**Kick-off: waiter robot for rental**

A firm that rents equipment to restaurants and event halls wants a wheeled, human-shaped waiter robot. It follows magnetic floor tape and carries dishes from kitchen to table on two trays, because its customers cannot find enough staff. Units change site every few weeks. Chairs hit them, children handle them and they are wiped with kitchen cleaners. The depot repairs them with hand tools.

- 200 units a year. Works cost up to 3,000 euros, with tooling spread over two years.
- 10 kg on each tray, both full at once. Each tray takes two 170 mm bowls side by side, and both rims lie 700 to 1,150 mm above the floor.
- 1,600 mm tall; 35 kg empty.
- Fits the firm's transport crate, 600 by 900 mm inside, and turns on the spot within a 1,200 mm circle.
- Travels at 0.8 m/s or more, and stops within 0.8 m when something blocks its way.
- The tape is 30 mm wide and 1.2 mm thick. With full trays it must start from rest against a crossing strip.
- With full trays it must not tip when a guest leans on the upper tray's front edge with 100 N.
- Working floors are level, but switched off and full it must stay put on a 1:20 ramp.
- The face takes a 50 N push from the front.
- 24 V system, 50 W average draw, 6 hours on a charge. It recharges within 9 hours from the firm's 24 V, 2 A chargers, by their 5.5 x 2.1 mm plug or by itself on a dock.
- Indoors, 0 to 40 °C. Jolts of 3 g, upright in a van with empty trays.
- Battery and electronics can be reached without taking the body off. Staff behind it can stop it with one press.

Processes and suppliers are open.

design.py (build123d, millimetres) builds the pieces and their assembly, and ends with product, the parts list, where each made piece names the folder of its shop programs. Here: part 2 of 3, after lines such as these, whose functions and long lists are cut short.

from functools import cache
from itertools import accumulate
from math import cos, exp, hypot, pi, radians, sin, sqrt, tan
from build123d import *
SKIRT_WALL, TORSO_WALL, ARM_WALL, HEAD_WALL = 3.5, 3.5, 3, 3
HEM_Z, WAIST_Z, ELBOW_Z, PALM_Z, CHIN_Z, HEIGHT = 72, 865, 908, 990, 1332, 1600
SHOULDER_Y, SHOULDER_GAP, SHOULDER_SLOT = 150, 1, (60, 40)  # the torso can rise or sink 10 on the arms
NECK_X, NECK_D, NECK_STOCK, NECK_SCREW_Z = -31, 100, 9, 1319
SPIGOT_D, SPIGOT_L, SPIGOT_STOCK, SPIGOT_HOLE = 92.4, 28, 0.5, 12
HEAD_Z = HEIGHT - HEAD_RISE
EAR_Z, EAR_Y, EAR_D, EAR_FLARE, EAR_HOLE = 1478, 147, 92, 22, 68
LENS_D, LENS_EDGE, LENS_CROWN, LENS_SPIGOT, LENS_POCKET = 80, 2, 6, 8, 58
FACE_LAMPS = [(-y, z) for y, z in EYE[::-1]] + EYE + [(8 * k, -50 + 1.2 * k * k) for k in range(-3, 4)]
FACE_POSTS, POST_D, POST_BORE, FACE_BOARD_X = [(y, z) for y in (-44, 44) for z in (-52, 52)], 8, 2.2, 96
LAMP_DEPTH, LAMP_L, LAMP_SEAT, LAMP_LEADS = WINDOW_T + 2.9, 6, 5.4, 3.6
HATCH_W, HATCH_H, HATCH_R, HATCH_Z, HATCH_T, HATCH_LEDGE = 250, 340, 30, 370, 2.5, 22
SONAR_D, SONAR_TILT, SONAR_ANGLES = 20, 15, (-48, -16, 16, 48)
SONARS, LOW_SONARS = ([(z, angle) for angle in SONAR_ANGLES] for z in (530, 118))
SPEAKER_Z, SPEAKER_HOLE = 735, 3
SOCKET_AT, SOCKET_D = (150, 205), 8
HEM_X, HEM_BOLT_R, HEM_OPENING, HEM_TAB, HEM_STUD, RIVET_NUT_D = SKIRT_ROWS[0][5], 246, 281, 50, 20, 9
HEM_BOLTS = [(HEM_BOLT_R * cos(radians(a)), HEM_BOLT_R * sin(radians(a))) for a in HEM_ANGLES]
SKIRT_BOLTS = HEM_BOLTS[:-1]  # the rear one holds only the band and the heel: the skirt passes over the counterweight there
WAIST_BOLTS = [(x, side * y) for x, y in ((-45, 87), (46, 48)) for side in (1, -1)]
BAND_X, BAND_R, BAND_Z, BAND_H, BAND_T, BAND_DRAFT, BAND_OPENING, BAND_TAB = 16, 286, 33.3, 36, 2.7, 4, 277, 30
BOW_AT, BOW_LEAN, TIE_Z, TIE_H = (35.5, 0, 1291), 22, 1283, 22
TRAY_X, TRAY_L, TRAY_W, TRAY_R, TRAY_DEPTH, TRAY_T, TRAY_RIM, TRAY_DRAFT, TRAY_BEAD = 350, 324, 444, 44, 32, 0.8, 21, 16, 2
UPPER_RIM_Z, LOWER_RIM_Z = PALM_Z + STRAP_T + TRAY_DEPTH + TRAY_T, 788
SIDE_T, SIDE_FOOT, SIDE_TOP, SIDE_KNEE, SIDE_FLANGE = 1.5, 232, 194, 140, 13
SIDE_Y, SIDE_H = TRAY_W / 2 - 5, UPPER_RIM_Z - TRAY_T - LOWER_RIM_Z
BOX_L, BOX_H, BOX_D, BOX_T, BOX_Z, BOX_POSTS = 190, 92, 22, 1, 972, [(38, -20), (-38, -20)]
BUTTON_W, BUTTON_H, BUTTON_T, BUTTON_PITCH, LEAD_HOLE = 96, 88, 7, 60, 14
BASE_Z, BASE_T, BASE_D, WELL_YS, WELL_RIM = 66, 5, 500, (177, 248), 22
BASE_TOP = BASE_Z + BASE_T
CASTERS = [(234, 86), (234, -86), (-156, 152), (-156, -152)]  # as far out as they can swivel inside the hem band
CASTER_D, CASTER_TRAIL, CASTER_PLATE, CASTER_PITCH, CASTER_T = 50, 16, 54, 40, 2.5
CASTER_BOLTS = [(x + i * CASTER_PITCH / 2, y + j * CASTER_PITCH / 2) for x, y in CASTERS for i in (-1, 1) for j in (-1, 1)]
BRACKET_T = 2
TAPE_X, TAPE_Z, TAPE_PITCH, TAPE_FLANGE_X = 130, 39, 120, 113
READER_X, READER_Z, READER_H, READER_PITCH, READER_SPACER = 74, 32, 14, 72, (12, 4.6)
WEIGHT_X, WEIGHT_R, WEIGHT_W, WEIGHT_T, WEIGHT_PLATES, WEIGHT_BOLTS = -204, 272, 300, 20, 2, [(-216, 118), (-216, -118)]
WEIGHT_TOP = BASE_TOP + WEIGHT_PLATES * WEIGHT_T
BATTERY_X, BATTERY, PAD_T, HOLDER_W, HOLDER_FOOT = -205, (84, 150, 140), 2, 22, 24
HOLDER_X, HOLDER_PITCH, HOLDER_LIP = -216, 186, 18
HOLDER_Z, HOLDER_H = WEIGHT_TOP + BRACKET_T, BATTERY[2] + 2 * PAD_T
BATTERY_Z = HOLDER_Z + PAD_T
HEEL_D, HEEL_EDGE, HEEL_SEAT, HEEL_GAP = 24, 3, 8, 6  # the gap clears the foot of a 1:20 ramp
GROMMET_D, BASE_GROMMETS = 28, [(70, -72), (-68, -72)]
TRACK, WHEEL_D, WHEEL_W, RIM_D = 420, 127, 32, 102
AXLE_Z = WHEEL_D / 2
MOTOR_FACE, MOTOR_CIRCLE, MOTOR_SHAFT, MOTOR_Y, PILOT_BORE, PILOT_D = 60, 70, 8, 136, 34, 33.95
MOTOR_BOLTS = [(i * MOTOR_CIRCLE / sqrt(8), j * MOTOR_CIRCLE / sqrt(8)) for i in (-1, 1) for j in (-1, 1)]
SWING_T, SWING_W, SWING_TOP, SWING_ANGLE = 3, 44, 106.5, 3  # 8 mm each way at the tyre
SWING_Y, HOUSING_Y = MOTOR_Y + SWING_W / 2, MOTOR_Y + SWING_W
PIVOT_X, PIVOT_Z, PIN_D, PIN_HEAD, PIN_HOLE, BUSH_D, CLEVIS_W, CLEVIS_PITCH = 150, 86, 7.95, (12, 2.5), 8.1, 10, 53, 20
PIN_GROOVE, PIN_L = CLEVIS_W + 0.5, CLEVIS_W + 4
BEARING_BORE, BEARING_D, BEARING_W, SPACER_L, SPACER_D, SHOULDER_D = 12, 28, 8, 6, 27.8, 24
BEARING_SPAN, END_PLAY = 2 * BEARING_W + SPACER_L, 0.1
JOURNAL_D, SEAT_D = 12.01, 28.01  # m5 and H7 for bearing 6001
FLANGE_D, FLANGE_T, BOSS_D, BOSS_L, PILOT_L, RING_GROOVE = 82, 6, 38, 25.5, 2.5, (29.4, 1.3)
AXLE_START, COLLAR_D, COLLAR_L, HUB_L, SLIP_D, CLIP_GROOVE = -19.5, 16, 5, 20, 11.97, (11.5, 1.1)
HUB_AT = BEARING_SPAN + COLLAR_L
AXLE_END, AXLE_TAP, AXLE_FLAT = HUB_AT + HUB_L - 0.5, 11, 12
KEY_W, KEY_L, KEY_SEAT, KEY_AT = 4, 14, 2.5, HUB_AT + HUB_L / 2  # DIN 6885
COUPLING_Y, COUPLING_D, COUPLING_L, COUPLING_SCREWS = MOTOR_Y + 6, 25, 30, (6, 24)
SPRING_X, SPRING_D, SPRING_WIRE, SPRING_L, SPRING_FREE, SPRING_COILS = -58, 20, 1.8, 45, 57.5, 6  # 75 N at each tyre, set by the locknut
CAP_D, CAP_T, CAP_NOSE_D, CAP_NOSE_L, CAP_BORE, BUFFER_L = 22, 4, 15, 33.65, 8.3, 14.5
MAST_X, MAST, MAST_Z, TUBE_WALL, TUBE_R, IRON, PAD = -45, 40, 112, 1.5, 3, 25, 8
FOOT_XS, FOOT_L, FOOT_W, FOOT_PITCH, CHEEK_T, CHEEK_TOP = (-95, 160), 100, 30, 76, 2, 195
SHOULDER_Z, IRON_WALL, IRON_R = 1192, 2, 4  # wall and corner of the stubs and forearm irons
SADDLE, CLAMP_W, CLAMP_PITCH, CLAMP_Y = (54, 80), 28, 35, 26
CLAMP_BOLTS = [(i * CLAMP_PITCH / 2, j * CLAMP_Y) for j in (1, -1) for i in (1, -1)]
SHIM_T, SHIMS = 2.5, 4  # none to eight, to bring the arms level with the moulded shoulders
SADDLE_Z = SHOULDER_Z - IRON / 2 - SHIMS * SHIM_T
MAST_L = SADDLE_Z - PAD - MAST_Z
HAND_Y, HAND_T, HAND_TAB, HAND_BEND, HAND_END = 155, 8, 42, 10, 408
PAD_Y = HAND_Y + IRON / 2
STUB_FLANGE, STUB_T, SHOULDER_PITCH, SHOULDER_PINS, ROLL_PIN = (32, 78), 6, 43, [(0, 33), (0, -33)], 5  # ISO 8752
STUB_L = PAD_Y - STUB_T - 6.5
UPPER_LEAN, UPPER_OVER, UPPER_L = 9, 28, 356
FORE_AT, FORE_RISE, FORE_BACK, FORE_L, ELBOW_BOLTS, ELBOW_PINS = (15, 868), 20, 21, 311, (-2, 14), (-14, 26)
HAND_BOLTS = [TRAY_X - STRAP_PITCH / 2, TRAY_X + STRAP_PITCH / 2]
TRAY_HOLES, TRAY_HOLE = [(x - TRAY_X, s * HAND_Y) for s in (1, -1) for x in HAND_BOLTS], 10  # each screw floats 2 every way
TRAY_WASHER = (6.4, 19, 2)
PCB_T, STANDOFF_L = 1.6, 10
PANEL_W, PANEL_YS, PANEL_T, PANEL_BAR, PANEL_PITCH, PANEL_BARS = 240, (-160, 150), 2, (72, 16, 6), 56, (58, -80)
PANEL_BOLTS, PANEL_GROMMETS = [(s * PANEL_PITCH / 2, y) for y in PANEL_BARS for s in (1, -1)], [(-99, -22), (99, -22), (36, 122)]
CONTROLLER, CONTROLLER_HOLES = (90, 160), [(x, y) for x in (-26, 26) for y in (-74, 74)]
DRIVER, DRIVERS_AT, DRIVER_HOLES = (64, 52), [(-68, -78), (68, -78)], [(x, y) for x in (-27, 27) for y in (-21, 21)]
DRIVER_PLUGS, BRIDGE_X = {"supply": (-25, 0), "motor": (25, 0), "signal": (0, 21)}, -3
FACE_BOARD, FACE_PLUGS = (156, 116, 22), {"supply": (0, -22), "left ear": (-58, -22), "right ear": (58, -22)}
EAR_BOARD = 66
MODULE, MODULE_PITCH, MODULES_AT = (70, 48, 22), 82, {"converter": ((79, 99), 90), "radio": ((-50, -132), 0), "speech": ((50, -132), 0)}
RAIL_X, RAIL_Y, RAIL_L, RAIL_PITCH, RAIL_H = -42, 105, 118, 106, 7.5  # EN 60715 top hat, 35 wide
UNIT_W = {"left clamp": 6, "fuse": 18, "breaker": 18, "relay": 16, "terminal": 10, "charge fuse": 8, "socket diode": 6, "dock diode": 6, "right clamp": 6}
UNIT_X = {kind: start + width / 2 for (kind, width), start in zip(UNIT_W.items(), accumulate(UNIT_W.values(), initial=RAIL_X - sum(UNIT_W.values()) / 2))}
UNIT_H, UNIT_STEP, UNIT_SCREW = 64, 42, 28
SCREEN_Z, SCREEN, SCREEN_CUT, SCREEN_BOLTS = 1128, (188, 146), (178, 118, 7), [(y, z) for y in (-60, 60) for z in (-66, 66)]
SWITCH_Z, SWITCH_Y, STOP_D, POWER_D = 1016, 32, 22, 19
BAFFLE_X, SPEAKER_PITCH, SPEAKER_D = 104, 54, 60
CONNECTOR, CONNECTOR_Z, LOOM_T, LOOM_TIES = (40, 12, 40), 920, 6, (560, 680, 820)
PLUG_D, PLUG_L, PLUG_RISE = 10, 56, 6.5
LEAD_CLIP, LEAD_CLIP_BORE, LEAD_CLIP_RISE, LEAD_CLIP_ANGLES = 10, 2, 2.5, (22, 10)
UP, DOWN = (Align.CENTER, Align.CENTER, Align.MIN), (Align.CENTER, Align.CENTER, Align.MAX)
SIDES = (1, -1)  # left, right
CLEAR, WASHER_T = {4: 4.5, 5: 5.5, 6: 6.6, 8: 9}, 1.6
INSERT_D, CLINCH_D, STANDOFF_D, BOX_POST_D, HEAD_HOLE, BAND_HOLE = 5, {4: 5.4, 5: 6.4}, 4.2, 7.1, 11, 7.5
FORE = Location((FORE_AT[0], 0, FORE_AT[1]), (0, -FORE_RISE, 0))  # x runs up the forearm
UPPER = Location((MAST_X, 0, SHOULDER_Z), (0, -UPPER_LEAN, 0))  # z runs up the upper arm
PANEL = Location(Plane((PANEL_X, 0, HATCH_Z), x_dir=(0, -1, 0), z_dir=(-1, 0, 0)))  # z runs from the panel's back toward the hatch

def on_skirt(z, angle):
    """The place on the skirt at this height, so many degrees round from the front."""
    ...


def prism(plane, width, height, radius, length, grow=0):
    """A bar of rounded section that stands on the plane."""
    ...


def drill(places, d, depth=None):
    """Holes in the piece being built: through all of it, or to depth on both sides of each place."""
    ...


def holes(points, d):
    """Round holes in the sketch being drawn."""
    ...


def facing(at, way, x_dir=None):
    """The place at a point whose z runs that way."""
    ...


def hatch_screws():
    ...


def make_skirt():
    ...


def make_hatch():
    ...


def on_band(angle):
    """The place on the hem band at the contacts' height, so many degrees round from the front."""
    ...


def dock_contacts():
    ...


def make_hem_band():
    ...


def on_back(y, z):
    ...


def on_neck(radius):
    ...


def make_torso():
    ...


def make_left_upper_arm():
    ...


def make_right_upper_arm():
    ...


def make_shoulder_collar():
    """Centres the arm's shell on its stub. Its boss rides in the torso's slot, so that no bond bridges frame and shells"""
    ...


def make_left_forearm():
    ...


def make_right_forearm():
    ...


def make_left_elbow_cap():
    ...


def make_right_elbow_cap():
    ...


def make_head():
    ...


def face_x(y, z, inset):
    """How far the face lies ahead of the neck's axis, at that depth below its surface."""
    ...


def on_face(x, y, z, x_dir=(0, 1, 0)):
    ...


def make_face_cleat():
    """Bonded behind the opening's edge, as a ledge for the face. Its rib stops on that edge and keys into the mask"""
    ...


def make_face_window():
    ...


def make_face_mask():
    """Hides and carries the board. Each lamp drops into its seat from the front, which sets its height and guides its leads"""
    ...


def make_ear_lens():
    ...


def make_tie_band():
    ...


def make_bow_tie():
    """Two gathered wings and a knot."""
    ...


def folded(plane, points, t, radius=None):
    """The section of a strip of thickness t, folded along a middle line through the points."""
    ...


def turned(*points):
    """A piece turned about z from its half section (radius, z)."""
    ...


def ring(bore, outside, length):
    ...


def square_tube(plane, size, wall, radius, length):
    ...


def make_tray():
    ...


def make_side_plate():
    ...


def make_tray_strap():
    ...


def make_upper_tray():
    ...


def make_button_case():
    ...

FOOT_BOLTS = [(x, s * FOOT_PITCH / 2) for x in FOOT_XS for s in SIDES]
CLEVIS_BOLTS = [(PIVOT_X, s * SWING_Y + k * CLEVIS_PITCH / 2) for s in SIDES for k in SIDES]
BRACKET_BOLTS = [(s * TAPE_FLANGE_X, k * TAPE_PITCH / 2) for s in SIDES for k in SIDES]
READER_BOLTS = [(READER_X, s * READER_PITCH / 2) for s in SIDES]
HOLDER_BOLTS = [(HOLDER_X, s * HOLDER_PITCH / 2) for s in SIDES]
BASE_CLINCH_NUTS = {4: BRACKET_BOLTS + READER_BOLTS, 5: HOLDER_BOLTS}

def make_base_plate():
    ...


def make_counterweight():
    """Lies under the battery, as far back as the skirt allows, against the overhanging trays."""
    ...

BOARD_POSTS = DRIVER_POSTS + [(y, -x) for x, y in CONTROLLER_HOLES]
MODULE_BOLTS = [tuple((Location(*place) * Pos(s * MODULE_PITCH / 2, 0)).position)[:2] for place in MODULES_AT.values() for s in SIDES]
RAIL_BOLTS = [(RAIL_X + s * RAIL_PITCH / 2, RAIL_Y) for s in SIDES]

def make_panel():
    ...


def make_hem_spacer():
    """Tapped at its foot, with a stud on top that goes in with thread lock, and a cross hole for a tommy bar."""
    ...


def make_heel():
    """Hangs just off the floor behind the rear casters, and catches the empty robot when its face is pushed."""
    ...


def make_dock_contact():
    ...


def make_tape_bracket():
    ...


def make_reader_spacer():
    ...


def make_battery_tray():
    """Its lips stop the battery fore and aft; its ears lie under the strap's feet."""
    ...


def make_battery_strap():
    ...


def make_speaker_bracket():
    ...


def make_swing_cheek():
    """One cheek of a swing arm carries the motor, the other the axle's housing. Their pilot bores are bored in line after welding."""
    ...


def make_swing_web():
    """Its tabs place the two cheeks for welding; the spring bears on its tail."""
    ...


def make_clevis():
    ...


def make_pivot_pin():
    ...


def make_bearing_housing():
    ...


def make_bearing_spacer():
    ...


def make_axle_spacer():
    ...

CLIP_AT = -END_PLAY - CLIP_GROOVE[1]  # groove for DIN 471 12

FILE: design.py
def make_axle():
    r, slip, groove, floor = JOURNAL_D / 2, SLIP_D / 2, CLIP_GROOVE[0] / 2, AXLE_END - AXLE_TAP
    with BuildPart() as axle:
        add(turned((0, AXLE_START), (slip - 0.8, AXLE_START), (slip, AXLE_START + 0.8), (slip, CLIP_AT), (groove, CLIP_AT), (groove, -END_PLAY), (r, -END_PLAY),
                   (r, BEARING_SPAN), (COLLAR_D / 2, BEARING_SPAN), (COLLAR_D / 2, HUB_AT), (slip, HUB_AT), (slip, AXLE_END - 0.5), (slip - 0.5, AXLE_END),
                   (2.5, AXLE_END), (2.5, floor), (2.1, floor), (2.1, floor - 3), (0, floor - 4.3)))
        with Locations((BEARING_BORE / 2 - 0.5, 0, AXLE_START)):  # flat for the coupling's set screw
            Box(2, BEARING_BORE, AXLE_FLAT, align=(Align.MIN, Align.CENTER, Align.MIN), mode=Mode.SUBTRACT)
        with BuildSketch(Plane((BEARING_BORE / 2 - KEY_SEAT, 0, KEY_AT), x_dir=(0, 0, 1), z_dir=(1, 0, 0))):
            SlotOverall(KEY_L, KEY_W)
        extrude(amount=KEY_W, mode=Mode.SUBTRACT)
    return axle.part


def make_spring_cap():
    """Seats and guides the spring; its nose is the bump stop."""
    return turned((CAP_BORE / 2, -CAP_NOSE_L), (CAP_NOSE_D / 2, -CAP_NOSE_L), (CAP_NOSE_D / 2, 0), (CAP_D / 2, 0), (CAP_D / 2, CAP_T), (CAP_BORE / 2, CAP_T))


def make_mast():
    return square_tube(Plane.XY, MAST, TUBE_WALL, TUBE_R, MAST_L)


def make_mast_cheek():
    """Bridges the motors, and spreads the mast's moment to the two feet."""
    (rear, front), low, half = FOOT_XS, BASE_TOP + PAD, FOOT_W / 2 - 3
    with BuildPart() as cheek:
        with BuildSketch() as outline:
            Polygon((rear - half, low), (rear + half, low), (-50, MAST_Z - 4), (50, MAST_Z - 4), (front - half, low), (front + half, low),
                    (front + half, low + 16), (MAST_X + 16, CHEEK_TOP), (MAST_X - 16, CHEEK_TOP), (rear - half, low + 16), align=None)
            fillet([v for v in outline.vertices() if v.Y > low + 1], 6)
            holes([(22, 140)], 30)
        extrude(amount=CHEEK_T)
    return cheek.part


def pad(length, width, thickness, pitch, hole, pins=()):
    """A flat plate along y with two holes for screws."""
    with BuildPart() as plate:
        with BuildSketch():
            RectangleRounded(width, length, 4)
            holes([(0, s * pitch / 2) for s in SIDES], hole)
            if pins:
                holes(pins, ROLL_PIN)
        extrude(amount=thickness)
    return plate.part


def make_mast_foot():
    return pad(FOOT_L, FOOT_W, PAD, FOOT_PITCH, 8)


def make_panel_bar():
    return pad(*PANEL_BAR, PANEL_PITCH, 5)


def saddle(thickness, hole):
    with BuildPart() as plate:
        with BuildSketch():
            RectangleRounded(*SADDLE, 6)
            holes(CLAMP_BOLTS, hole)
        extrude(amount=thickness)
    return plate.part


def make_mast_cap():
    return saddle(PAD, 8)


def make_shoulder_shim():
    return saddle(SHIM_T, CLEAR[8])


def make_clamp_pad():
    """Presses a stub onto the mast's cap, whatever the tube's size."""
    return pad(SADDLE[0], CLAMP_W, PAD, CLAMP_PITCH, CLEAR[8])


def make_shoulder_pad():
    return pad(STUB_FLANGE[1], IRON - 1, PAD, SHOULDER_PITCH, 6, SHOULDER_PINS)


def make_stub_flange():
    """Two spring pins carry the arm's moment, 730 N each; the screws only hold the faces together."""
    return pad(STUB_FLANGE[1], STUB_FLANGE[0], STUB_T, SHOULDER_PITCH, CLEAR[6], SHOULDER_PINS)


def make_elbow_pad():
    with BuildPart() as plate:
        with BuildSketch() as outline:
            Polygon((ELBOW_PINS[0] - 7, -10), (ELBOW_PINS[1] + 6, -6.5), (ELBOW_PINS[1] + 6, 5), (9, 26), (-12, 36), align=None)
            fillet(outline.vertices(), 5)
            holes([(s, 0) for s in ELBOW_BOLTS], 6)
            holes([(s, 0) for s in ELBOW_PINS], ROLL_PIN)
        extrude(amount=PAD)
    return plate.part


def make_shoulder_stub():
    return square_tube(Plane.XY, IRON, IRON_WALL, IRON_R, STUB_L)


def make_upper_iron():
    return square_tube(Plane.XY.offset(UPPER_OVER - UPPER_L), IRON, TUBE_WALL, TUBE_R, UPPER_L)


def make_forearm_iron():
    """The elbow screws' heads pass the near wall and bear on the far one. Two spring pins carry the moment, 1 kN each."""
    with BuildPart() as iron:
        add(square_tube(Plane.YZ.offset(-FORE_BACK), IRON, IRON_WALL, IRON_R, FORE_L))
        drill([facing((s, IRON / 2, 0), (0, 1, 0)) for s in ELBOW_BOLTS], CLEAR[6], 5)
        drill([facing((s, -IRON / 2, 0), (0, 1, 0)) for s in ELBOW_BOLTS], HEAD_HOLE, 5)
        drill([facing((s, 0, 0), (0, 1, 0)) for s in ELBOW_PINS], ROLL_PIN)
    return iron.part


def make_hand_plate():
    rise, z = radians(FORE_RISE), PALM_Z - HAND_T / 2
    knee = FORE_AT[0] + (z - FORE_AT[1] - (IRON + HAND_T) / 2 / cos(rise)) / tan(rise)
    with BuildPart() as plate:
        extrude(folded(Plane.XZ, [(knee - HAND_TAB * cos(rise), z - HAND_TAB * sin(rise)), (knee, z), (HAND_END, z)], HAND_T, HAND_BEND), IRON / 2, both=True)
        fillet(plate.edges().filter_by(Axis.Z).group_by(Axis.X)[-1], 4)
        drill([(x, 0) for x in HAND_BOLTS], 6)
    return plate.part


def make_spring():
    return ring(SPRING_D - 2 * SPRING_WIRE, SPRING_D, SPRING_L)


# ================================================================ Boards, bare
def board(length, width, radius, screws):
    with BuildPart() as pcb:
        with BuildSketch():
            RectangleRounded(length, width, radius)
            holes(screws, 3.2)
        extrude(amount=PCB_T)
    return pcb.part


def make_controller_board():
    return board(*CONTROLLER, 3, CONTROLLER_HOLES)


def make_driver_board():
    return board(*DRIVER, 3, DRIVER_HOLES)


def make_face_board():
    """Its parts face into the head; the lamps stand on the other side."""
    with BuildPart() as pcb:
        add(board(*FACE_BOARD, FACE_POSTS))
        drill([(y + s * 1.27, z) for y, z in FACE_LAMPS for s in SIDES], 0.9)
    return pcb.part


def make_ear_board():
    with BuildPart() as pcb:
        Cylinder(EAR_BOARD / 2, PCB_T, align=UP)
    return pcb.part


# ================================================================ Bought parts
def hexagon(flats, length, bore=0):
    with BuildPart() as piece:
        with BuildSketch():
            RegularPolygon(flats / 2, 6, major_radius=False)
            if bore:
                holes([(0, 0)], bore)
        extrude(amount=length)
    return piece.part


def shank(d, length):
    return [(0, -length), (d / 2 - 0.4, -length), (d / 2, 0.4 - length), (d / 2, 0)]


@cache
def cap_screw(d, length):  # ISO 4762
    head, key = {3: (5.5, 2.5), 4: (7, 3), 5: (8.5, 4), 6: (10, 5), 8: (13, 6)}[d]
    return turned(*shank(d, length), (head / 2, 0), (head / 2, d), (0, d)) - Pos(0, 0, 0.45 * d) * hexagon(key, d)


@cache
def button_screw(d, length):  # ISO 7380
    head, key, high = *{4: (7.6, 2.5), 5: (9.5, 3), 6: (10.5, 4), 8: (14, 5)}[d], 0.55 * d
    crown = [(head / 2, 0), (head / 2, 0.15 * high), (0.45 * head, 0.4 * high), (0.23 * head, high), (0, high)]
    return turned(*shank(d, length), *crown) - Pos(0, 0, 0.4 * high) * hexagon(key, d)


@cache
def tapping_screw(d, length):
    return turned((0, -length), (d / 2, 0.8 * d - length), (d / 2, 0), (0.95 * d, 0), (0.95 * d, 0.48 * d), (0.6 * d, 0.8 * d), (0, 0.8 * d))


NUT = {4: (7, 3.2), 5: (8, 4.7), 6: (10, 5.2), 8: (13, 6.8)}


@cache
def nut(d, collar=0):  # ISO 4032; with a collar, ISO 10511
    flats, high = NUT[d]
    body = hexagon(flats, high, d)
    return body + ring(d, 0.9 * flats, high + collar) if collar else body


def make_guide_bolt():
    return hexagon(13, 5.3) + turned(*shank(8, 110), (0, 0))


def make_rivet_nut():
    return turned((3, -13), (RIVET_NUT_D / 2, -13), (RIVET_NUT_D / 2, 0), (5.3, 0), (5.3, 1), (3.5, 1), (3.5, -5), (3, -5))


def clinch_nut(d):
    seat, body = CLINCH_D[d] / 2, {4: 7.9, 5: 8.7}[d] / 2
    return turned((d / 2, -0.9), (seat, -0.9), (seat, 0), (body, 0), (body, 2), (d / 2, 2))


def make_ring_terminal():
    return ring(6.4, 12, 0.8)


def cable_tie(bundle):
    """Drawn tight round the mast and what lies against its right side."""
    size = Plane((0, -bundle / 2, 0)), MAST, MAST + bundle, TUBE_R, 4.8
    return prism(*size, 1.2) - prism(*size) + Pos(-MAST / 2 - 3, 0, 0) * block(5, 8, 4.8, 1)


def circlip(bore, outside, thickness, gap):
    with BuildPart() as clip:
        add(ring(bore, outside, thickness))
        Box(outside, gap, 10, align=(Align.MIN, Align.CENTER, Align.CENTER), mode=Mode.SUBTRACT)
    return clip.part


def make_bush():
    return turned((4, -1), (7.5, -1), (7.5, 0), (BUSH_D / 2 + 0.025, 0), (BUSH_D / 2 + 0.025, 4), (4, 4))


def make_key():
    with BuildPart() as key:
        with BuildSketch(Plane.ZY):
            SlotOverall(KEY_L, KEY_W)
        extrude(amount=-KEY_W)
    return key.part


def grommet(sheet, hole=GROMMET_D, wall=3.5):
    r = hole / 2
    return turned((r - wall, -2), (r + 1.5, -2), (r + 1.5, 0), (r, 0), (r, sheet), (r + 1.5, sheet), (r + 1.5, sheet + 2), (r - wall, sheet + 2))


def make_gearmotor():
    """Encoder cap, brake, motor can, planetary head and square flange, with the face at z = 0."""
    with BuildPart() as motor:
        add(turned((0, -132), (19, -132), (20, -131), (20, -122), (23, -122), (23, -103), (28, -103), (29, -102), (29, -40), (26, -40), (26, -4),
                   (PILOT_D / 2, -4), (PILOT_D / 2, PILOT_L), (MOTOR_SHAFT / 2 + 0.03, PILOT_L), (MOTOR_SHAFT / 2 + 0.03, -16), (0, -16)))
        add(prism(Plane.XY, MOTOR_FACE, MOTOR_FACE, 4, -8))
        drill(MOTOR_BOLTS, 5)
    return motor.part


def make_gearmotor_shaft():
    with BuildPart() as shaft:
        with Locations((0, 0, -16)):
            Cylinder(MOTOR_SHAFT / 2, 33.5, align=UP)
        with Locations((MOTOR_SHAFT / 2 + 0.5, 0, 6)):
            Box(2, MOTOR_SHAFT, 20, align=UP, mode=Mode.SUBTRACT)
    return shaft.part


def make_coupling():
    r, half = COUPLING_D / 2, COUPLING_L / 2
    with BuildPart() as coupling:
        add(turned((MOTOR_SHAFT / 2, 0), (r, 0), (r, half - 3), (r - 1, half - 3), (r - 1, half + 3), (r, half + 3), (r, COUPLING_L),
                   (BEARING_BORE / 2, COUPLING_L), (BEARING_BORE / 2, half), (MOTOR_SHAFT / 2, half)))
        drill([facing((r, 0, z), (1, 0, 0)) for z in COUPLING_SCREWS], 4, r)
    return coupling.part


def make_wheel_hub():
    r, half, hub = RIM_D / 2, WHEEL_W / 2, HOUSING_Y + HUB_AT - TRACK / 2
    with BuildPart() as wheel:
        add(turned((BEARING_BORE / 2, hub), (14, hub), (15, 3), (r - 4, 3), (r - 3, -half), (r, -half), (r, half), (r - 3, half),
                   (r - 4, 8), (15, 8), (14, hub + HUB_L), (BEARING_BORE / 2, hub + HUB_L)))
        drill(PolarLocations(32, 6).locations, 18)
        Box(BEARING_BORE / 2 + 1.8, KEY_W, 60, align=(Align.MIN, Align.CENTER, Align.CENTER), mode=Mode.SUBTRACT)
    return wheel.part


def make_tyre():
    with BuildPart() as tyre:
        Cylinder(WHEEL_D / 2, WHEEL_W)
        fillet(tyre.edges().filter_by(GeomType.CIRCLE), 6)
        drill([(0, 0)], RIM_D)
    return tyre.part


def make_caster_plate():
    with BuildPart() as plate:
        add(prism(Plane.XY.offset(BASE_Z), CASTER_PLATE, CASTER_PLATE, 6, -CASTER_T))
        add(turned((0, BASE_Z - 1), (18, BASE_Z - 1), (18, 61), (5, 61), (5, 56), (9, 56), (9, 54), (0, 54)))  # race and king pin
        drill(GridLocations(CASTER_PITCH, CASTER_PITCH, 2, 2).locations, CLEAR[6])
    return plate.part


def make_caster_fork():
    x, z = -CASTER_TRAIL, CASTER_D / 2
    with BuildPart() as fork:
        add(Pos(0, 0, 56) * ring(10.1, 38, 5))
        with BuildSketch(Plane.XZ.offset(11), Plane.XZ.offset(-13)) as legs:
            Polygon((x - 8, z - 7), (x + 6, z - 7), (13, 57), (-13, 57), (x - 8, z + 5), align=None)
            fillet([v for v in legs.vertices() if v.Y < 50], 5)
        extrude(amount=2)
        with Locations((x, 0, z)):
            Cylinder(3, 29, rotation=(90, 0, 0))
    return fork.part


def make_caster_wheel():
    with BuildPart() as wheel:
        Cylinder(CASTER_D / 2, 20)
        fillet(wheel.edges().filter_by(GeomType.CIRCLE), 4)
        Cylinder(7, 21.8)
        drill([(0, 0)], 6.1)
    return wheel.part


def block(length, width, height, radius=2):
    return prism(Plane.XY, length, width, radius, height)


def make_tape_sensor():
    with BuildPart() as sensor:
        add(block(160, 16, 25))
        drill([(s * (TAPE_PITCH / 2 - 15), 0) for s in SIDES], 4, 9)
    return sensor.part


def make_card_reader():
    with BuildPart() as reader:
        add(block(50, READER_PITCH + 18, READER_H, 5))
        drill([(0, s * READER_PITCH / 2) for s in SIDES], CLEAR[4])
    return reader.part


def make_module():
    """A cased module with two lugs."""
    with BuildPart() as module:
        add([block(*MODULE, 3), block(MODULE_PITCH + 12, 20, 2, 4)])
        drill([(s * MODULE_PITCH / 2, 0) for s in SIDES], CLEAR[4])
    return module.part


def make_rail():
    with BuildPart() as rail:
        with BuildSketch(Plane.YZ):
            Polygon((0, 0), (13.5, 0), (13.5, RAIL_H - 1), (17.5, RAIL_H - 1), (17.5, RAIL_H), (12.5, RAIL_H), (12.5, 1), (0, 1), align=None)
            mirror(about=Plane.YZ)
        extrude(amount=RAIL_L / 2, both=True)
        drill([(s * RAIL_PITCH / 2, 0) for s in SIDES], 5.2)
    return rail.part


def rail_unit(kind, half=35, step=UNIT_STEP, height=UNIT_H):
    """Switchgear whose sprung foot clips round the rail's lips."""
    with BuildPart() as unit:
        with BuildSketch(Plane.YZ):
            Polygon((0, 0), (17.5, 0), (17.5, -1), (17, -1), (17.5, -3), (half, -3), (half, step), (half - 13, step), (half - 13, height), (0, height), align=None)
            mirror(about=Plane.YZ)
        extrude(amount=UNIT_W[kind] / 2, both=True)
    return unit.part


def make_screen():
    with BuildPart() as screen:
        add(block(*SCREEN, 4, 6))
        chamfer(screen.edges().group_by(Axis.Z)[-1], 1)
        add(prism(Plane.XY, *SCREEN_CUT, -28, -0.6))
        with Locations((0, 0, 4)):
            Box(154, 86, 1.6, mode=Mode.SUBTRACT)
        drill(SCREEN_BOLTS, CLEAR[4] + 0.5)
    return screen.part


def make_stop_button():
    r = STOP_D / 2
    return turned((0, -40), (r - 1, -40), (r - 1, -14), (r, -14), (r, 0), (15, 0), (15, 8), (9, 8), (9, 16), (20, 16), (20, 22), (14, 27), (0, 28))


def make_power_button():
    r = POWER_D / 2
    return turned((0, -32), (r - 1, -32), (r - 1, -14), (r, -14), (r, 0), (11, 0), (11, 1), (9.5, 2), (7.5, 2), (7.5, 1.5), (0, 1.5))


def make_sonar(tilt=0):
    """The transducer sits in its head at an angle that takes out the skirt's slope."""
    r, rim = SONAR_D / 2, 12
    face = Location((0, 0, 1.5 + rim * tan(radians(tilt))), (tilt, 0, 0))
    with BuildPart() as sonar:
        add(turned((0, -20), (r - 1, -20), (r, -18), (r, -9), (r + 0.4, -SKIRT_WALL - 0.6), (r, -SKIRT_WALL - 0.6), (r, 0), (rim, 0), (rim - 1.5, 10), (0, 10)))
        split(bisect_by=Plane(face), keep=Keep.BOTTOM)
        drill([face], 16, 0.5)
    return sonar.part


def make_lead_plug():
    """Plug and socket, mated along x, in a clip that sticks to z = 0."""
    with BuildPart() as plug:
        add(block(16, PLUG_D + 3, PLUG_RISE + 2))
        with Locations((0, 0, PLUG_RISE)):
            Cylinder(PLUG_D / 2, PLUG_L - 16, rotation=(0, 90, 0))
            Cylinder(PLUG_D / 2 - 1.5, PLUG_L, rotation=(0, 90, 0))
    return plug.part


def make_lead_clip():
    """Sticks to z = 0 inside the hem band, and keeps a dock contact's lead, along y, out of the front caster's swing."""
    with BuildPart() as clip:
        add([block(LEAD_CLIP, LEAD_CLIP, 1.2, 1), block(4, 6, LEAD_CLIP_RISE + 2, 0.5)])
        drill([facing((0, 0, LEAD_CLIP_RISE), (0, 1, 0))], LEAD_CLIP_BORE)
        with Locations((0, 0, LEAD_CLIP_RISE)):
            Box(LEAD_CLIP_BORE - 0.4, LEAD_CLIP, 3, align=UP, mode=Mode.SUBTRACT)
    return clip.part


def make_neck_connector():
    r, wall = SPIGOT_HOLE / 2, HEAD_WALL + 0.1
    return turned((0, -14), (r - 1, -14), (r, -12), (r, -8), (r + 0.4, -wall), (r, -wall), (r, 0), (r + 2, 0), (r + 2, 2), (r, 2), (r, 18), (3.5, 24), (0, 24))


def roll_pin(length):
    r = ROLL_PIN / 2
    return turned((r - 1, 0), (r - 0.4, 0), (r, 0.8), (r, length - 0.8), (r - 0.4, length), (r - 1, length))


def make_charge_socket():
    return turned((0, -13), (3.25, -13), (3.25, -8), (4, -8), (4, 0), (5, 0), (5, 2), (2.8, 2), (2.8, -7), (0, -7))


def make_speaker():
    with BuildPart() as speaker:
        add([block(SPEAKER_PITCH + 12, SPEAKER_PITCH + 12, 2, 6), turned((0, -28), (18, -28), (18, -14), (SPEAKER_D / 2 - 1, -3), (SPEAKER_D / 2 - 1, 0), (0, 0))])
        add(turned((0, -6), (8, -9), (27, 2), (0, 2)), mode=Mode.SUBTRACT)
        drill(GridLocations(SPEAKER_PITCH, SPEAKER_PITCH, 2, 2).locations, CLEAR[4])
    return speaker.part


def make_touch_button():
    with BuildPart() as button:
        add(block(BUTTON_W, BUTTON_H, BUTTON_T, 3))
        chamfer(button.edges().group_by(Axis.Z)[-1], 0.8)
        drill([(0, s * BUTTON_PITCH / 2) for s in SIDES], 4, 6)
    return button.part

def make_lamp():
    """A rimless 5 mm lamp, about the centre of its dome. Its leads are cropped after soldering"""
    with BuildPart() as lamp:
        add(turned((0, -LAMP_L), (2.5, -LAMP_L), (2.5, 0), (2.2, 1.2), (1.3, 2.1), (0, 2.5)))
        with Locations(*[(s * 1.27, 0, -LAMP_L) for s in SIDES]):
            Box(0.6, 0.6, 26, align=DOWN)
    return lamp.part


def make_tumbler():
    return turned((0, 0), (36, 0), (52, 138), (50, 138), (35, 8), (0, 8))


def make_dish():
    return turned((0, 0), (45, 0), (70, 16), (86, 42), (83, 42), (68, 18), (44, 3), (0, 3))


# ================================================================ Places
def upright(points, z):
    return [Pos(x, y, z) for x, y in points]


def hanging(points, z):
    return [Location((x, y, z), (180, 0, 0)) for x, y in points]


def across(y, points=((0, AXLE_Z),), way=1):
    """Places at y on the left, then on the right, with z pointing outward (way 1) or inward, and x down."""
    return [facing((x, s * y, z), (0, s * way, 0), (0, 0, -1)) for s in SIDES for x, z in points]


def on_panel(points, z=0):
    return [PANEL * place for place in upright(points, z)]


def each(piece, places):
    return [place * piece for place in places]


def sunk(places, depth):
    return [place * Pos(0, 0, -depth) for place in places]


def n(name, first, last=None):
    """Names of copies: the first so many, or from first to last."""
    return [f"{name}-{k}" for k in (range(first, last + 1) if last else range(1, first + 1))]


if __name__ == "__main__":
    pivot, guides = [(PIVOT_X, PIVOT_Z)], [(SPRING_X, s * SWING_Y) for s in SIDES]
    motor_bolts = [(u, AXLE_Z + v) for u, v in MOTOR_BOLTS]
    bearings = [place * Pos(0, 0, z) for place in across(HOUSING_Y) for z in (0, BEARING_W + SPACER_L)]
    bushes = [facing((PIVOT_X, s * SWING_Y + k * SWING_W / 2, PIVOT_Z), (0, -k, 0)) for s in SIDES for k in SIDES]
    set_screws = [place * facing((d / 2 - 0.5 + 6, 0, z), (1, 0, 0)) for place in across(COUPLING_Y) for d, z in zip((MOTOR_SHAFT, BEARING_BORE), COUPLING_SCREWS)]
    elbow_bolts, elbow_pins = ([((FORE * Pos(s, 0, 0)).position.X, (FORE * Pos(s, 0, 0)).position.Z) for s in row] for row in (ELBOW_BOLTS, ELBOW_PINS))
    shoulder_bolts = [(MAST_X, SHOULDER_Z + s * SHOULDER_PITCH / 2) for s in SIDES]
    shoulders = [facing((MAST_X, s * PAD_Y, SHOULDER_Z), (0, s, 0), (1, 0, 0)) for s in SIDES]
    ears = across(EAR_Y, [(NECK_X, EAR_Z)])
    spring_top, clamp_z = SWING_TOP + SPRING_L, SHOULDER_Z + IRON / 2
    on_rail = {kind: PANEL * Pos(x, RAIL_Y, PANEL_T + RAIL_H) for kind, x in UNIT_X.items()}
    module_at = {kind: PANEL * Pos(0, 0, PANEL_T) * Location(*place) for kind, place in MODULES_AT.items()}
    controller_at, drivers_at = PANEL * Location((0, 0, STANDOFF_L), -90), on_panel(DRIVERS_AT, STANDOFF_L)
    plug_at = {"dock": facing((198, 0, BASE_Z), (0, 0, -1), (1, 0, 0)), "socket": PANEL * Location((110, -100, PANEL_T), -90),
               "shoulder": facing((MAST_X, -MAST / 2, 1095), (0, -1, 0), (0, 0, 1)), "wrist": facing((TRAY_X, -SIDE_Y, 930), (0, 1, 0), (1, 0, 0))}
    neck_at = facing((NECK_X, 0, CHIN_Z - SPIGOT_L), (0, 0, -1))
    screen_bolts = [on_back(y, SCREEN_Z + z) for y, z in SCREEN_BOLTS]
    stop_at, power_at, socket_at = on_back(-SWITCH_Y, SWITCH_Z), on_back(SWITCH_Y, SWITCH_Z), on_skirt(*SOCKET_AT)
    sonars, low_sonars = ([on_skirt(*p) for p in row] for row in (SONARS, LOW_SONARS))
    speaker_at = facing((BAFFLE_X, 0, SPEAKER_Z), (1, 0, 0), (0, 1, 0))
    speaker_bolts = [speaker_at * Pos(i * SPEAKER_PITCH / 2, j * SPEAKER_PITCH / 2) for i in SIDES for j in SIDES]
    box_at = facing((TRAY_X, -SIDE_Y - SIDE_T, BOX_Z), (0, -1, 0), (1, 0, 0))
    tray_bolts = [Pos(TRAY_X + x, y, UPPER_RIM_Z - TRAY_DEPTH) for x, y in TRAY_HOLES]
    box_posts = [box_at * Pos(*p) for p in BOX_POSTS]
    face_board_at = facing((NECK_X + FACE_BOARD_X, 0, HEAD_Z), (-1, 0, 0), (0, -1, 0))
    flip = Rot(180, 0, 0)
    wide_washer, module = ring(6.4, 18, WASHER_T), make_module()
    insert = turned((2, -4), (INSERT_D / 2, -4), (INSERT_D / 2, 0), (2, 0))
    on_contacts = [[place * flip for place in sunk(dock_contacts(), depth)] for depth in accumulate((BAND_T + 0.15, WASHER_T, NUT[6][1], 0.8))]
    lead_clips = [[on_band(s * angle) * Pos(0, 0, -BAND_T - 0.05) * flip for angle in LEAD_CLIP_ANGLES] for s in SIDES]

    assembly = Compound(children=[
        Pos(0, 0, BASE_Z) * make_base_plate(),  # Base plate-1
        *each(clinch_nut(4), upright(BASE_CLINCH_NUTS[4], BASE_TOP)),  # Sensor clinch nut
        *each(clinch_nut(5), hanging(BASE_CLINCH_NUTS[5], BASE_Z)),  # Strap clinch nut
        *each(make_caster_plate(), upright(CASTERS, 0)),  # Caster plate
        *each(make_caster_fork(), upright(CASTERS, 0)),  # Caster fork
        *each(make_caster_wheel(), [facing((x - CASTER_TRAIL, y, CASTER_D / 2), (0, 1, 0)) for x, y in CASTERS]),  # Caster wheel
        *each(button_screw(6, 16), hanging(CASTER_BOLTS, BASE_Z - CASTER_T)),  # Caster screw
        *each(nut(6, 1.8), upright(CASTER_BOLTS, BASE_TOP)),  # Caster nut
        *each(grommet(BASE_T), upright(BASE_GROMMETS, BASE_Z)),  # Base grommet
        *each(make_tape_bracket(), [Rot(0, 0, 0), Rot(0, 0, 180)]),  # Tape bracket
        *each(button_screw(4, 10), hanging(BRACKET_BOLTS, BASE_Z - BRACKET_T)),  # Bracket screw
        *each(make_tape_sensor(), [facing((s * TAPE_X, 0, TAPE_Z), (s, 0, 0), (0, 1, 0)) for s in SIDES]),  # Tape sensor
        *each(button_screw(4, 8), [facing((s * (TAPE_X - BRACKET_T), k * (TAPE_PITCH / 2 - 15), TAPE_Z), (-s, 0, 0)) for s in SIDES for k in SIDES]),  # Sensor screw
        Pos(READER_X, 0, READER_Z) * make_card_reader(),  # Card reader-1
        *each(make_reader_spacer(), upright(READER_BOLTS, READER_Z + READER_H)),  # Reader spacer
        *each(cap_screw(4, 45), hanging(READER_BOLTS, READER_Z)),  # Reader screw

        *each(make_clevis(), [Pos(PIVOT_X, s * SWING_Y, BASE_TOP) for s in SIDES]),  # Clevis
        *each(button_screw(5, 16), upright(CLEVIS_BOLTS, BASE_TOP + SWING_T)),  # Clevis screw
        *each(nut(5, 1.5), hanging(CLEVIS_BOLTS, BASE_Z)),  # Clevis nut
        *each(make_pivot_pin(), across(SWING_Y + CLEVIS_W / 2, pivot, -1)),  # Pivot pin
        *each(circlip(6, 12, 0.7, 5.3), across(SWING_Y + CLEVIS_W / 2 - PIN_GROOVE - 0.05, pivot, -1)),  # Pin clip
        *each(make_swing_cheek(), [Location((0, s * SWING_Y + k * (SWING_W - SWING_T) / 2 + SWING_T / 2, 0), (90, 0, 0)) for s in SIDES for k in SIDES]),  # Swing cheek
        *each(make_swing_web(), [Pos(0, s * SWING_Y, SWING_TOP - SWING_T) for s in SIDES]),  # Swing web
        *each(make_bush(), bushes),  # Pivot bush
        *each(make_gearmotor(), across(MOTOR_Y)),  # Gearmotor
        *each(make_gearmotor_shaft(), across(MOTOR_Y)),  # Gearmotor shaft
        *each(cap_screw(5, 10), across(MOTOR_Y + SWING_T, motor_bolts)),  # Motor screw
        *each(make_coupling(), across(COUPLING_Y)),  # Coupling
        *each(turned(*shank(4, 6), (0, 0)), set_screws),  # Set screw
        *each(make_bearing_housing(), across(HOUSING_Y)),  # Bearing housing
        *each(cap_screw(5, 16), across(HOUSING_Y + FLANGE_T, motor_bolts)),  # Housing screw
        *each(nut(5, 1.5), across(HOUSING_Y - SWING_T, motor_bolts, -1)),  # Housing nut
        *each(ring(17.2, BEARING_D, BEARING_W), bearings),  # Bearing outer ring
        *each(ring(BEARING_BORE, 17.1, BEARING_W), bearings),  # Bearing inner ring
        *each(make_bearing_spacer(), across(HOUSING_Y + BEARING_W)),  # Bearing spacer
        *each(make_axle_spacer(), across(HOUSING_Y + BEARING_W)),  # Axle spacer
        *each(circlip(24.5, RING_GROOVE[0], 1.2, 5), across(HOUSING_Y + BEARING_SPAN + END_PLAY)),  # Bore circlip
        *each(make_axle(), across(HOUSING_Y)),  # Axle
        *each(circlip(CLIP_GROOVE[0], 15.5, 1, 2), across(HOUSING_Y + CLIP_AT + 0.1)),  # Axle circlip
        *each(make_key(), [place * Pos(BEARING_BORE / 2 - KEY_SEAT, 0, KEY_AT) for place in across(HOUSING_Y)]),  # Key
        *each(make_wheel_hub(), across(TRACK / 2)),  # Wheel hub
        *each(make_tyre(), across(TRACK / 2)),  # Tyre
        *each(ring(5.3, 15, 1.2), across(HOUSING_Y + HUB_AT + HUB_L)),  # Wheel washer
        *each(cap_screw(5, 10), across(HOUSING_Y + HUB_AT + HUB_L + 1.2)),  # Wheel screw
        *each(make_guide_bolt(), hanging(guides, BASE_Z)),  # Guide bolt
        *each(nut(8), upright(guides, BASE_TOP)),  # Guide nut
        *each(ring(7.5, 16, BUFFER_L), upright(guides, BASE_TOP + NUT[8][1])),  # Droop buffer
        *each(make_spring(), upright(guides, SWING_TOP)),  # Spring
        *each(make_spring_cap(), upright(guides, spring_top)),  # Spring cap
        *each(nut(8, 2.4), upright(guides, spring_top + CAP_T)),  # Spring locknut

        Pos(MAST_X, 0, MAST_Z) * make_mast(),  # Mast-1
        *each(make_mast_cheek(), [Location((0, y, 0), (90, 0, 0)) for y in (MAST / 2 + CHEEK_T, -MAST / 2)]),  # Mast cheek
        *each(make_mast_foot(), [Pos(x, 0, BASE_TOP) for x in FOOT_XS]),  # Mast foot
        *each(button_screw(8, 12), hanging(FOOT_BOLTS, BASE_Z)),  # Foot screw
        *each(make_panel_bar(), [PANEL * Location((0, y, -PANEL_BAR[2]), 90) for y in PANEL_BARS]),  # Panel bar
        Pos(MAST_X, 0, SADDLE_Z - PAD) * make_mast_cap(),  # Mast cap-1
        *each(make_shoulder_shim(), [Pos(MAST_X, 0, SADDLE_Z + k * SHIM_T) for k in range(SHIMS)]),  # Shoulder shim
        *each(make_clamp_pad(), [Location((MAST_X, s * CLAMP_Y, clamp_z), 90) for s in SIDES]),  # Clamp pad
        *each(cap_screw(8, 60), [Pos(MAST_X + x, y, clamp_z + PAD) for x, y in CLAMP_BOLTS]),  # Clamp screw
        *each(make_shoulder_stub(), [facing((MAST_X, s * (PAD_Y - STUB_T), SHOULDER_Z), (0, -s, 0), (0, 0, 1)) for s in SIDES]),  # Shoulder stub
        *each(make_stub_flange(), sunk(shoulders, STUB_T)),  # Stub flange
        *each(make_shoulder_pad(), shoulders),  # Shoulder pad
        *each(cap_screw(6, 12), across(PAD_Y - STUB_T, shoulder_bolts, -1)),  # Shoulder screw
        *each(roll_pin(12), across(PAD_Y - STUB_T, [(MAST_X + x, SHOULDER_Z + z) for x, z in SHOULDER_PINS])),  # Shoulder spring pin
        *each(make_upper_iron(), [Pos(0, s * (PAD_Y + PAD + IRON / 2), 0) * UPPER for s in SIDES]),  # Upper iron
        *each(make_elbow_pad(), [FORE * Location((0, y, 0), (90, 0, 0)) for y in (PAD_Y + PAD, -PAD_Y)]),  # Elbow pad
        *each(button_screw(6, 8), across(PAD_Y - IRON_WALL, elbow_bolts, -1)),  # Elbow screw
        *each(roll_pin(32), across(PAD_Y - IRON, elbow_pins)),  # Elbow spring pin
        *each(make_forearm_iron(), [FORE * Pos(0, HAND_Y, 0), FORE * Pos(0, -HAND_Y, 0) * flip]),  # Forearm iron
        *each(make_hand_plate(), [Pos(0, s * HAND_Y, 0) for s in SIDES]),  # Hand plate

        *each(make_counterweight(), [Pos(0, 0, BASE_TOP + k * WEIGHT_T) for k in range(WEIGHT_PLATES)]),  # Counterweight
        *each(cap_screw(8, 60), upright(WEIGHT_BOLTS, WEIGHT_TOP)),  # Weight screw
        *each(nut(8, 2.4), hanging(WEIGHT_BOLTS, BASE_Z)),  # Weight nut
        Pos(BATTERY_X, 0, WEIGHT_TOP) * make_battery_tray(),  # Battery tray-1
        Pos(BATTERY_X, 0, HOLDER_Z) * block(BATTERY[0] - 4, 2 * HOLDER_W, PAD_T),  # Battery mat-1
        Pos(BATTERY_X, 0, BATTERY_Z) * block(*BATTERY, 5),  # Battery-1
        *each(block(PAD_T, 2 * HOLDER_W, 12, 0.5), [Pos(BATTERY_X + s * (BATTERY[0] + PAD_T) / 2, 0, HOLDER_Z + 3) for s in SIDES]),  # Lip pad
        Pos(HOLDER_X, 0, BATTERY_Z + BATTERY[2]) * block(HOLDER_W, BATTERY[1] - 10, PAD_T),  # Battery pad-1
        *each(block(HOLDER_W, PAD_T, BATTERY[2] - 5, 0.5), [Pos(HOLDER_X, s * (BATTERY[1] + PAD_T) / 2, BATTERY_Z) for s in SIDES]),  # End pad
        Pos(HOLDER_X, 0, HOLDER_Z) * make_battery_strap(),  # Battery strap-1
        *each(cap_screw(5, 55), upright(HOLDER_BOLTS, HOLDER_Z + BRACKET_T)),  # Strap screw
        PANEL * make_panel(),  # Panel-1
        *each(cap_screw(5, 10), on_panel(PANEL_BOLTS, PANEL_T)),  # Panel screw
        *each(grommet(PANEL_T), on_panel(PANEL_GROMMETS)),  # Panel grommet
        *each(ring(3, STANDOFF_D, STANDOFF_L), on_panel(BOARD_POSTS)),  # Board standoff
        *each(clinch_nut(4), [place * flip for place in on_panel(RAIL_BOLTS + MODULE_BOLTS)]),  # Clinch nut
        *each(block(24, 24, STANDOFF_L - PANEL_T), on_panel([(x + BRIDGE_X, y) for x, y in DRIVERS_AT], PANEL_T)),  # Thermal pad
        *each(make_driver_board(), drivers_at),  # Driver board
        controller_at * make_controller_board(),  # Controller board-1
        *each(cap_screw(3, 6), on_panel(BOARD_POSTS, STANDOFF_L + PCB_T)),  # Board screw
        PANEL * Pos(RAIL_X, RAIL_Y, PANEL_T) * make_rail(),  # DIN rail-1
        on_rail["fuse"] * rail_unit("fuse"),  # Fuse holder-1
        on_rail["breaker"] * rail_unit("breaker"),  # Breaker-1
        on_rail["relay"] * rail_unit("relay"),  # Motor relay-1
        on_rail["terminal"] * rail_unit("terminal"),  # Return terminal-1
        on_rail["charge fuse"] * rail_unit("charge fuse"),  # Charge fuse-1
        *each(rail_unit("dock diode"), [on_rail["socket diode"], on_rail["dock diode"]]),  # Charge diode
        *each(rail_unit("left clamp", 22, 20, 28), [on_rail["left clamp"], on_rail["right clamp"]]),  # End clamp
        module_at["converter"] * module,  # Converter-1
        module_at["radio"] * module,  # Radio module-1
        module_at["speech"] * module,  # Speech module-1
        *each(button_screw(4, 8), on_panel(RAIL_BOLTS, PANEL_T + 1) + on_panel(MODULE_BOLTS, PANEL_T + 2)),  # Module screw
        *each(make_lead_plug(), plug_at.values()),  # Lead plug
        Pos(0, 0, SPEAKER_Z) * make_speaker_bracket(),  # Speaker bracket-1
        speaker_at * make_speaker(),  # Speaker-1
        *each(button_screw(4, 10), sunk(speaker_bolts, -2)),  # Speaker screw
        *each(nut(4, 1.8), [place * flip for place in sunk(speaker_bolts, BRACKET_T)]),  # Speaker nut
        *each(cable_tie(LOOM_T), [Pos(MAST_X, 0, z) for z in LOOM_TIES]),  # Loom tie
        Pos(MAST_X, -(MAST + CONNECTOR[1]) / 2, CONNECTOR_Z) * block(*CONNECTOR, TUBE_R),  # Waist connector-1
        Pos(MAST_X, 0, CONNECTOR_Z + 8) * cable_tie(CONNECTOR[1]),  # Connector tie-1

        make_skirt(),  # Skirt-1
        *each(make_rivet_nut(), hanging(SKIRT_BOLTS, HEM_Z) + hanging(WAIST_BOLTS, WAIST_Z)),  # Rivet nut
        *each(make_sonar(SONAR_TILT), sonars),  # Ultrasonic sensor
        *each(make_sonar(), low_sonars),  # Low ultrasonic sensor
        socket_at * make_charge_socket(),  # Charge socket-1
        socket_at * Pos(0, 0, -SKIRT_WALL - 4.1) * hexagon(13, 4, SOCKET_D),  # Socket nut-1
        make_hatch(),  # Hatch-1
        *each(insert, hatch_screws() + screen_bolts + on_neck(SPIGOT_D / 2)),  # Insert
        *each(button_screw(4, 8), sunk(hatch_screws(), -HATCH_T - 0.1)),  # Hatch screw
        *each(make_hem_spacer(), upright(HEM_BOLTS, BAND_Z + BAND_T)),  # Hem spacer
        Pos(*HEM_BOLTS[-1], BASE_TOP) * nut(6, 1.8),  # Spacer nut-1
        make_hem_band(),  # Hem band-1
        *each(wide_washer, hanging(HEM_BOLTS, BAND_Z) + hanging(WAIST_BOLTS, WAIST_Z - SKIRT_WALL)),  # Wide washer
        *each(button_screw(6, 12), hanging(SKIRT_BOLTS, BAND_Z - WASHER_T)),  # Hem screw
        Pos(*HEM_BOLTS[-1], HEEL_GAP) * make_heel(),  # Heel-1
        hanging(HEM_BOLTS[-1:], BAND_Z - WASHER_T - HEEL_SEAT)[0] * button_screw(6, 20),  # Heel screw-1
        *each(make_dock_contact(), [place * flip for place in dock_contacts()]),  # Dock contact
        *each(wide_washer, on_contacts[0]),  # Contact washer
        *each(nut(6), on_contacts[1]),  # Contact nut
        *each(make_ring_terminal(), on_contacts[2]),  # Ring terminal
        *each(nut(6, 1.8), on_contacts[3]),  # Terminal locknut
        *each(make_lead_clip(), lead_clips[0] + lead_clips[1]),  # Lead clip
        make_torso(),  # Torso-1
        *each(ring(6.4, 11, SKIRT_WALL - 1), upright(WAIST_BOLTS, WAIST_Z - SKIRT_WALL)),  # Waist sleeve
        *each(button_screw(6, 20), hanging(WAIST_BOLTS, WAIST_Z - SKIRT_WALL - WASHER_T)),  # Waist screw
        on_back(0, SCREEN_Z) * make_screen(),  # Touch screen-1
        *each(button_screw(4, 8), sunk(screen_bolts, -4)),  # Screen screw
        stop_at * make_stop_button(),  # Emergency stop button-1
        stop_at * Pos(0, 0, -TORSO_WALL - 5) * hexagon(27, 5, STOP_D),  # Stop nut-1
        power_at * make_power_button(),  # Power switch-1
        power_at * Pos(0, 0, -TORSO_WALL - 3) * hexagon(22, 3, POWER_D),  # Switch nut-1
        make_left_upper_arm(),  # Left upper arm-1
        make_right_upper_arm(),  # Right upper arm-1
        *each(make_shoulder_collar(), sunk(shoulders, PAD_Y - SHOULDER_Y)),  # Shoulder collar
        make_left_forearm(),  # Left forearm-1
        make_right_forearm(),  # Right forearm-1
        make_left_elbow_cap(),  # Left elbow cap-1
        make_right_elbow_cap(),  # Right elbow cap-1

        make_head(),  # Head-1
        *each(button_screw(4, 8), on_neck(NECK_D / 2)),  # Neck screw
        neck_at * make_neck_connector(),  # Neck connector-1
        *each(make_face_cleat(), [Pos(0, 0, 0), Pos(0, 0, 2 * HEAD_Z) * flip]),  # Face cleat
        make_face_window(),  # Face window-1
        make_face_mask(),  # Face mask-1
        face_board_at * make_face_board(),  # Face board-1
        *each(tapping_screw(2.9, 9.5), [face_board_at * Pos(y, z, PCB_T) for y, z in FACE_POSTS]),  # Face screw
        *each(make_lamp(), [on_face(face_x(y, z, LAMP_DEPTH), y, z) for y, z in FACE_LAMPS]),  # Face LED
        *each(make_ear_lens(), ears),  # Ear lens
        *each(make_ear_board(), sunk(ears, LENS_SPIGOT + PCB_T)),  # Ear board
        make_tie_band(),  # Tie band-1
        Location(BOW_AT, (0, -BOW_LEAN, 0)) * make_bow_tie(),  # Bow tie-1

        Pos(TRAY_X, 0, LOWER_RIM_Z) * make_tray(),  # Lower tray-1
        Pos(TRAY_X, 0, UPPER_RIM_Z) * make_upper_tray(),  # Upper tray-1
        *each(make_side_plate(), [Location((TRAY_X, s * SIDE_Y, LOWER_RIM_Z), (0, 0, 90 - 90 * s)) for s in SIDES]),  # Side plate
        *each(make_tray_strap(), [Pos(x, 0, PALM_Z) for x in HAND_BOLTS]),  # Tray strap
        *each(ring(*TRAY_WASHER), tray_bolts),  # Tray washer
        *each(button_screw(6, 16), sunk(tray_bolts, -TRAY_WASHER[2])),  # Tray screw
        box_at * flip * grommet(SIDE_T, LEAD_HOLE, 1.5),  # Rack grommet-1
        box_at * make_button_case(),  # Button case-1
        *each(ring(4, BOX_POST_D, BOX_D), [place * flip for place in sunk(box_posts, -BOX_D)]),  # Case standoff
        *each(button_screw(4, 10), [place * flip for place in sunk(box_posts, SIDE_T)]),  # Case screw
        box_at * Pos(0, 0, BOX_D) * make_touch_button(),  # Touch button-1
        *each(button_screw(4, 6), [box_at * Pos(0, s * BUTTON_PITCH / 2, BOX_D - BOX_T) * flip for s in SIDES]),  # Button screw
        Pos(TRAY_X + 58, 102, UPPER_RIM_Z - TRAY_DEPTH) * make_tumbler(),  # Tumbler-1
        *each(make_dish(), [Pos(TRAY_X, -50, UPPER_RIM_Z - TRAY_DEPTH), Pos(TRAY_X + 10, 25, LOWER_RIM_Z - TRAY_DEPTH)]),  # Dish
    ])

    # ============================================================ Pieces
    WHITE, ORANGE, FRAME, ZINC, BLACK = "white paint", "#e8701a paint", "dark grey paint", "zinc steel", "black plastic"
    S235, INOX, ALLOY = "mild steel S235", "stainless steel 304", "aluminium 5052-H32"

    def made(material, finish, *names, **more):
        return {name: {"folder": name.lower().replace(" ", "_"), "material": material, "finish": finish, **more} for name in names}

    def bought(name, material, finish, grams, **more):
        return {"bought": name, "material": material, "finish": finish, "grams": grams, **more}

    def threads(d, points, start, end, male=False, pitch=None):
        return [{"male": male, "d": d, "pitch": pitch or {4: 0.7, 5: 0.8, 6: 1, 8: 1.25}[d], "from": [x, y, start], "to": [x, y, end]} for x, y in points]

    centre = [(0, 0)]
    caster = "swivel plate caster 50 mm, 16 mm offset, polyurethane, ball races, 50 kg"
    gearmotor = "geared DC motor 24 V 40 W, 20:1, 150 rpm, 2.1 N m, with power-off brake 0.06 N m (12 V coil), Hall encoder and suppression capacitors"
    wheel = "drive wheel 127 x 32, rubber on aluminium, keyed 12 mm bore"
    bow_tie = "satin bow tie with neck band"
    pieces = {
        **made("PA6", WHITE, "Skirt", "Left upper arm", "Right upper arm", "Left forearm", "Right forearm"),
        **made("PA6", ORANGE, "Torso", "Head"),
        **made("PA12", WHITE, "Left elbow cap", "Right elbow cap"),
        **made("PA12", "white plastic", "Shoulder collar"),
        **made("PA12", "#141c6e plastic", "Face mask", "Face cleat"),
        **made("ABS", WHITE, "Hatch", "Hem band"),
        **made("acrylic", "#141c6e clear", "Face window"),
        **made("acrylic", "#b5dcee plastic", "Ear lens"),
        **made("acetal (POM)", "white plastic", "Spring cap", "Reader spacer", "Heel"),
        **made(INOX, "stainless steel", "Lower tray", "Upper tray", "Side plate", "Tray strap", "Button case"),
        **made(S235, FRAME, "Counterweight", "Mast", "Mast cheek", "Mast foot", "Panel bar", "Clamp pad", "Shoulder stub", "Stub flange",
               "Shoulder pad", "Upper iron", "Elbow pad", "Forearm iron", "Hand plate", "Mast cap", "Speaker bracket"),
        **made(S235, ZINC, "Swing cheek", "Swing web", "Clevis", "Battery tray", "Battery strap"),
        **made(ALLOY, "aluminium", "Base plate", "Panel", "Tape bracket", "Shoulder shim"),
        **made("aluminium 6061-T6", "aluminium", "Bearing housing", "Bearing spacer", "Axle spacer"),
        **made("steel C45", "blackened steel", "Axle", "Pivot pin"),
        **made("free-cutting steel 11SMnPb30", ZINC, "Hem spacer"),
        **made("brass C360", "nickel", "Dock contact"),
        **made("spring steel", "blackened steel", "Spring"),
        **made("FR4", "green plastic", "Controller board", "Driver board", "Face board", "Ear board"),

        **{name: {"bought": standard} for standard, names in {
            "ISO7380 M4x6 with nylon patch": ("Button screw",),
            "ISO7380 M4x8 with nylon patch": ("Sensor screw", "Module screw", "Hatch screw", "Screen screw", "Neck screw"),
            "ISO7380 M5x16": ("Clevis screw",),
            "ISO7380 M6x8 with thread lock": ("Elbow screw",),
            "ISO7380 M6x12 with nylon patch": ("Hem screw",),
            "ISO7380 M6x16": ("Caster screw",),
            "ISO7380 M6x20 with nylon patch": ("Waist screw", "Heel screw"),
            "ISO7380 M8x12 with thread lock": ("Foot screw",),
            "ISO4762 M3x6 with nylon patch": ("Board screw",),
            "ISO4762 M4x45 with nylon patch": ("Reader screw",),
            "ISO4762 M5x10 with thread lock": ("Motor screw", "Wheel screw", "Panel screw"),
            "ISO4762 M5x16": ("Housing screw",),
            "ISO4762 M5x55 with nylon patch": ("Strap screw",),
            "ISO4762 M6x12 with thread lock": ("Shoulder screw",),
            "ISO4762 M8x60 with thread lock": ("Clamp screw", "Weight screw"),
            "ISO4017 M8x110": ("Guide bolt",),
            "ISO4026 M4x6 with thread lock": ("Set screw",),
            "TAPPING 2.9x9.5": ("Face screw",),
            "ISO10511 M4": ("Speaker nut",),
            "ISO7040 M5": ("Housing nut", "Clevis nut"),
            "ISO7040 M6": ("Caster nut", "Spacer nut", "Terminal locknut"),
            "ISO7040 M8": ("Spring locknut", "Weight nut"),
            "ISO4032 M8 with thread lock": ("Guide nut",),
            "ISO4035 M8x1": ("Socket nut",),
            "INSERT M4x4": ("Insert",),
            "CLINCH M4": ("Clinch nut", "Sensor clinch nut"),
            "CLINCH M5": ("Strap clinch nut",),
            f"STANDOFF M3x{STANDOFF_L}": ("Board standoff",),
            f"STANDOFF M4x{BOX_D}": ("Case standoff",),
            "JACK 5.5x2.1": ("Charge socket",),
            "BEARING 6001": ("Bearing outer ring", "Bearing inner ring"),
        }.items() for name in names},
        "Tray screw": {"bought": "ISO7380 M6x16 stainless A2, with nylon patch", "material": INOX, "finish": "stainless steel"},
        **{name: {"bought": "ISO7380 M4x10 stainless A2, with nylon patch", "material": INOX, "finish": "stainless steel"} for name in ("Case screw", "Speaker screw", "Bracket screw")},
        "Contact nut": {"bought": "ISO4032 M6 brass", "material": "brass C360", "finish": "brass"},
        "Tray washer": bought("bonded sealing washer 6.4 x 19 x 2, stainless with EPDM lip", INOX, "stainless steel", 4),
        "Ring terminal": bought("ring terminal M6, tinned copper", "copper", "tin", 0.6),
        "Pin clip": {"bought": "DIN6799 6", "flexible": True},
        "Bore circlip": bought("circlip DIN 472 28 x 1.2", "spring steel", "blackened steel", 2, flexible=True),
        "Axle circlip": bought("circlip DIN 471 12 x 1", "spring steel", "blackened steel", 0.6, flexible=True),
        "Shoulder spring pin": bought("spring pin ISO 8752 5 x 12", "spring steel", "blackened steel", 1.1),
        "Elbow spring pin": bought("spring pin ISO 8752 5 x 32", "spring steel", "blackened steel", 3),
        "Key": bought("parallel key DIN 6885 A 4 x 4 x 14", "steel C45", "steel", 1.6),
        "Wheel washer": bought("large washer DIN 9021 5.3 x 15", S235, ZINC, 1.4),
        "Wide washer": bought("large washer DIN 9021 6.4 x 18", S235, ZINC, 2.8),
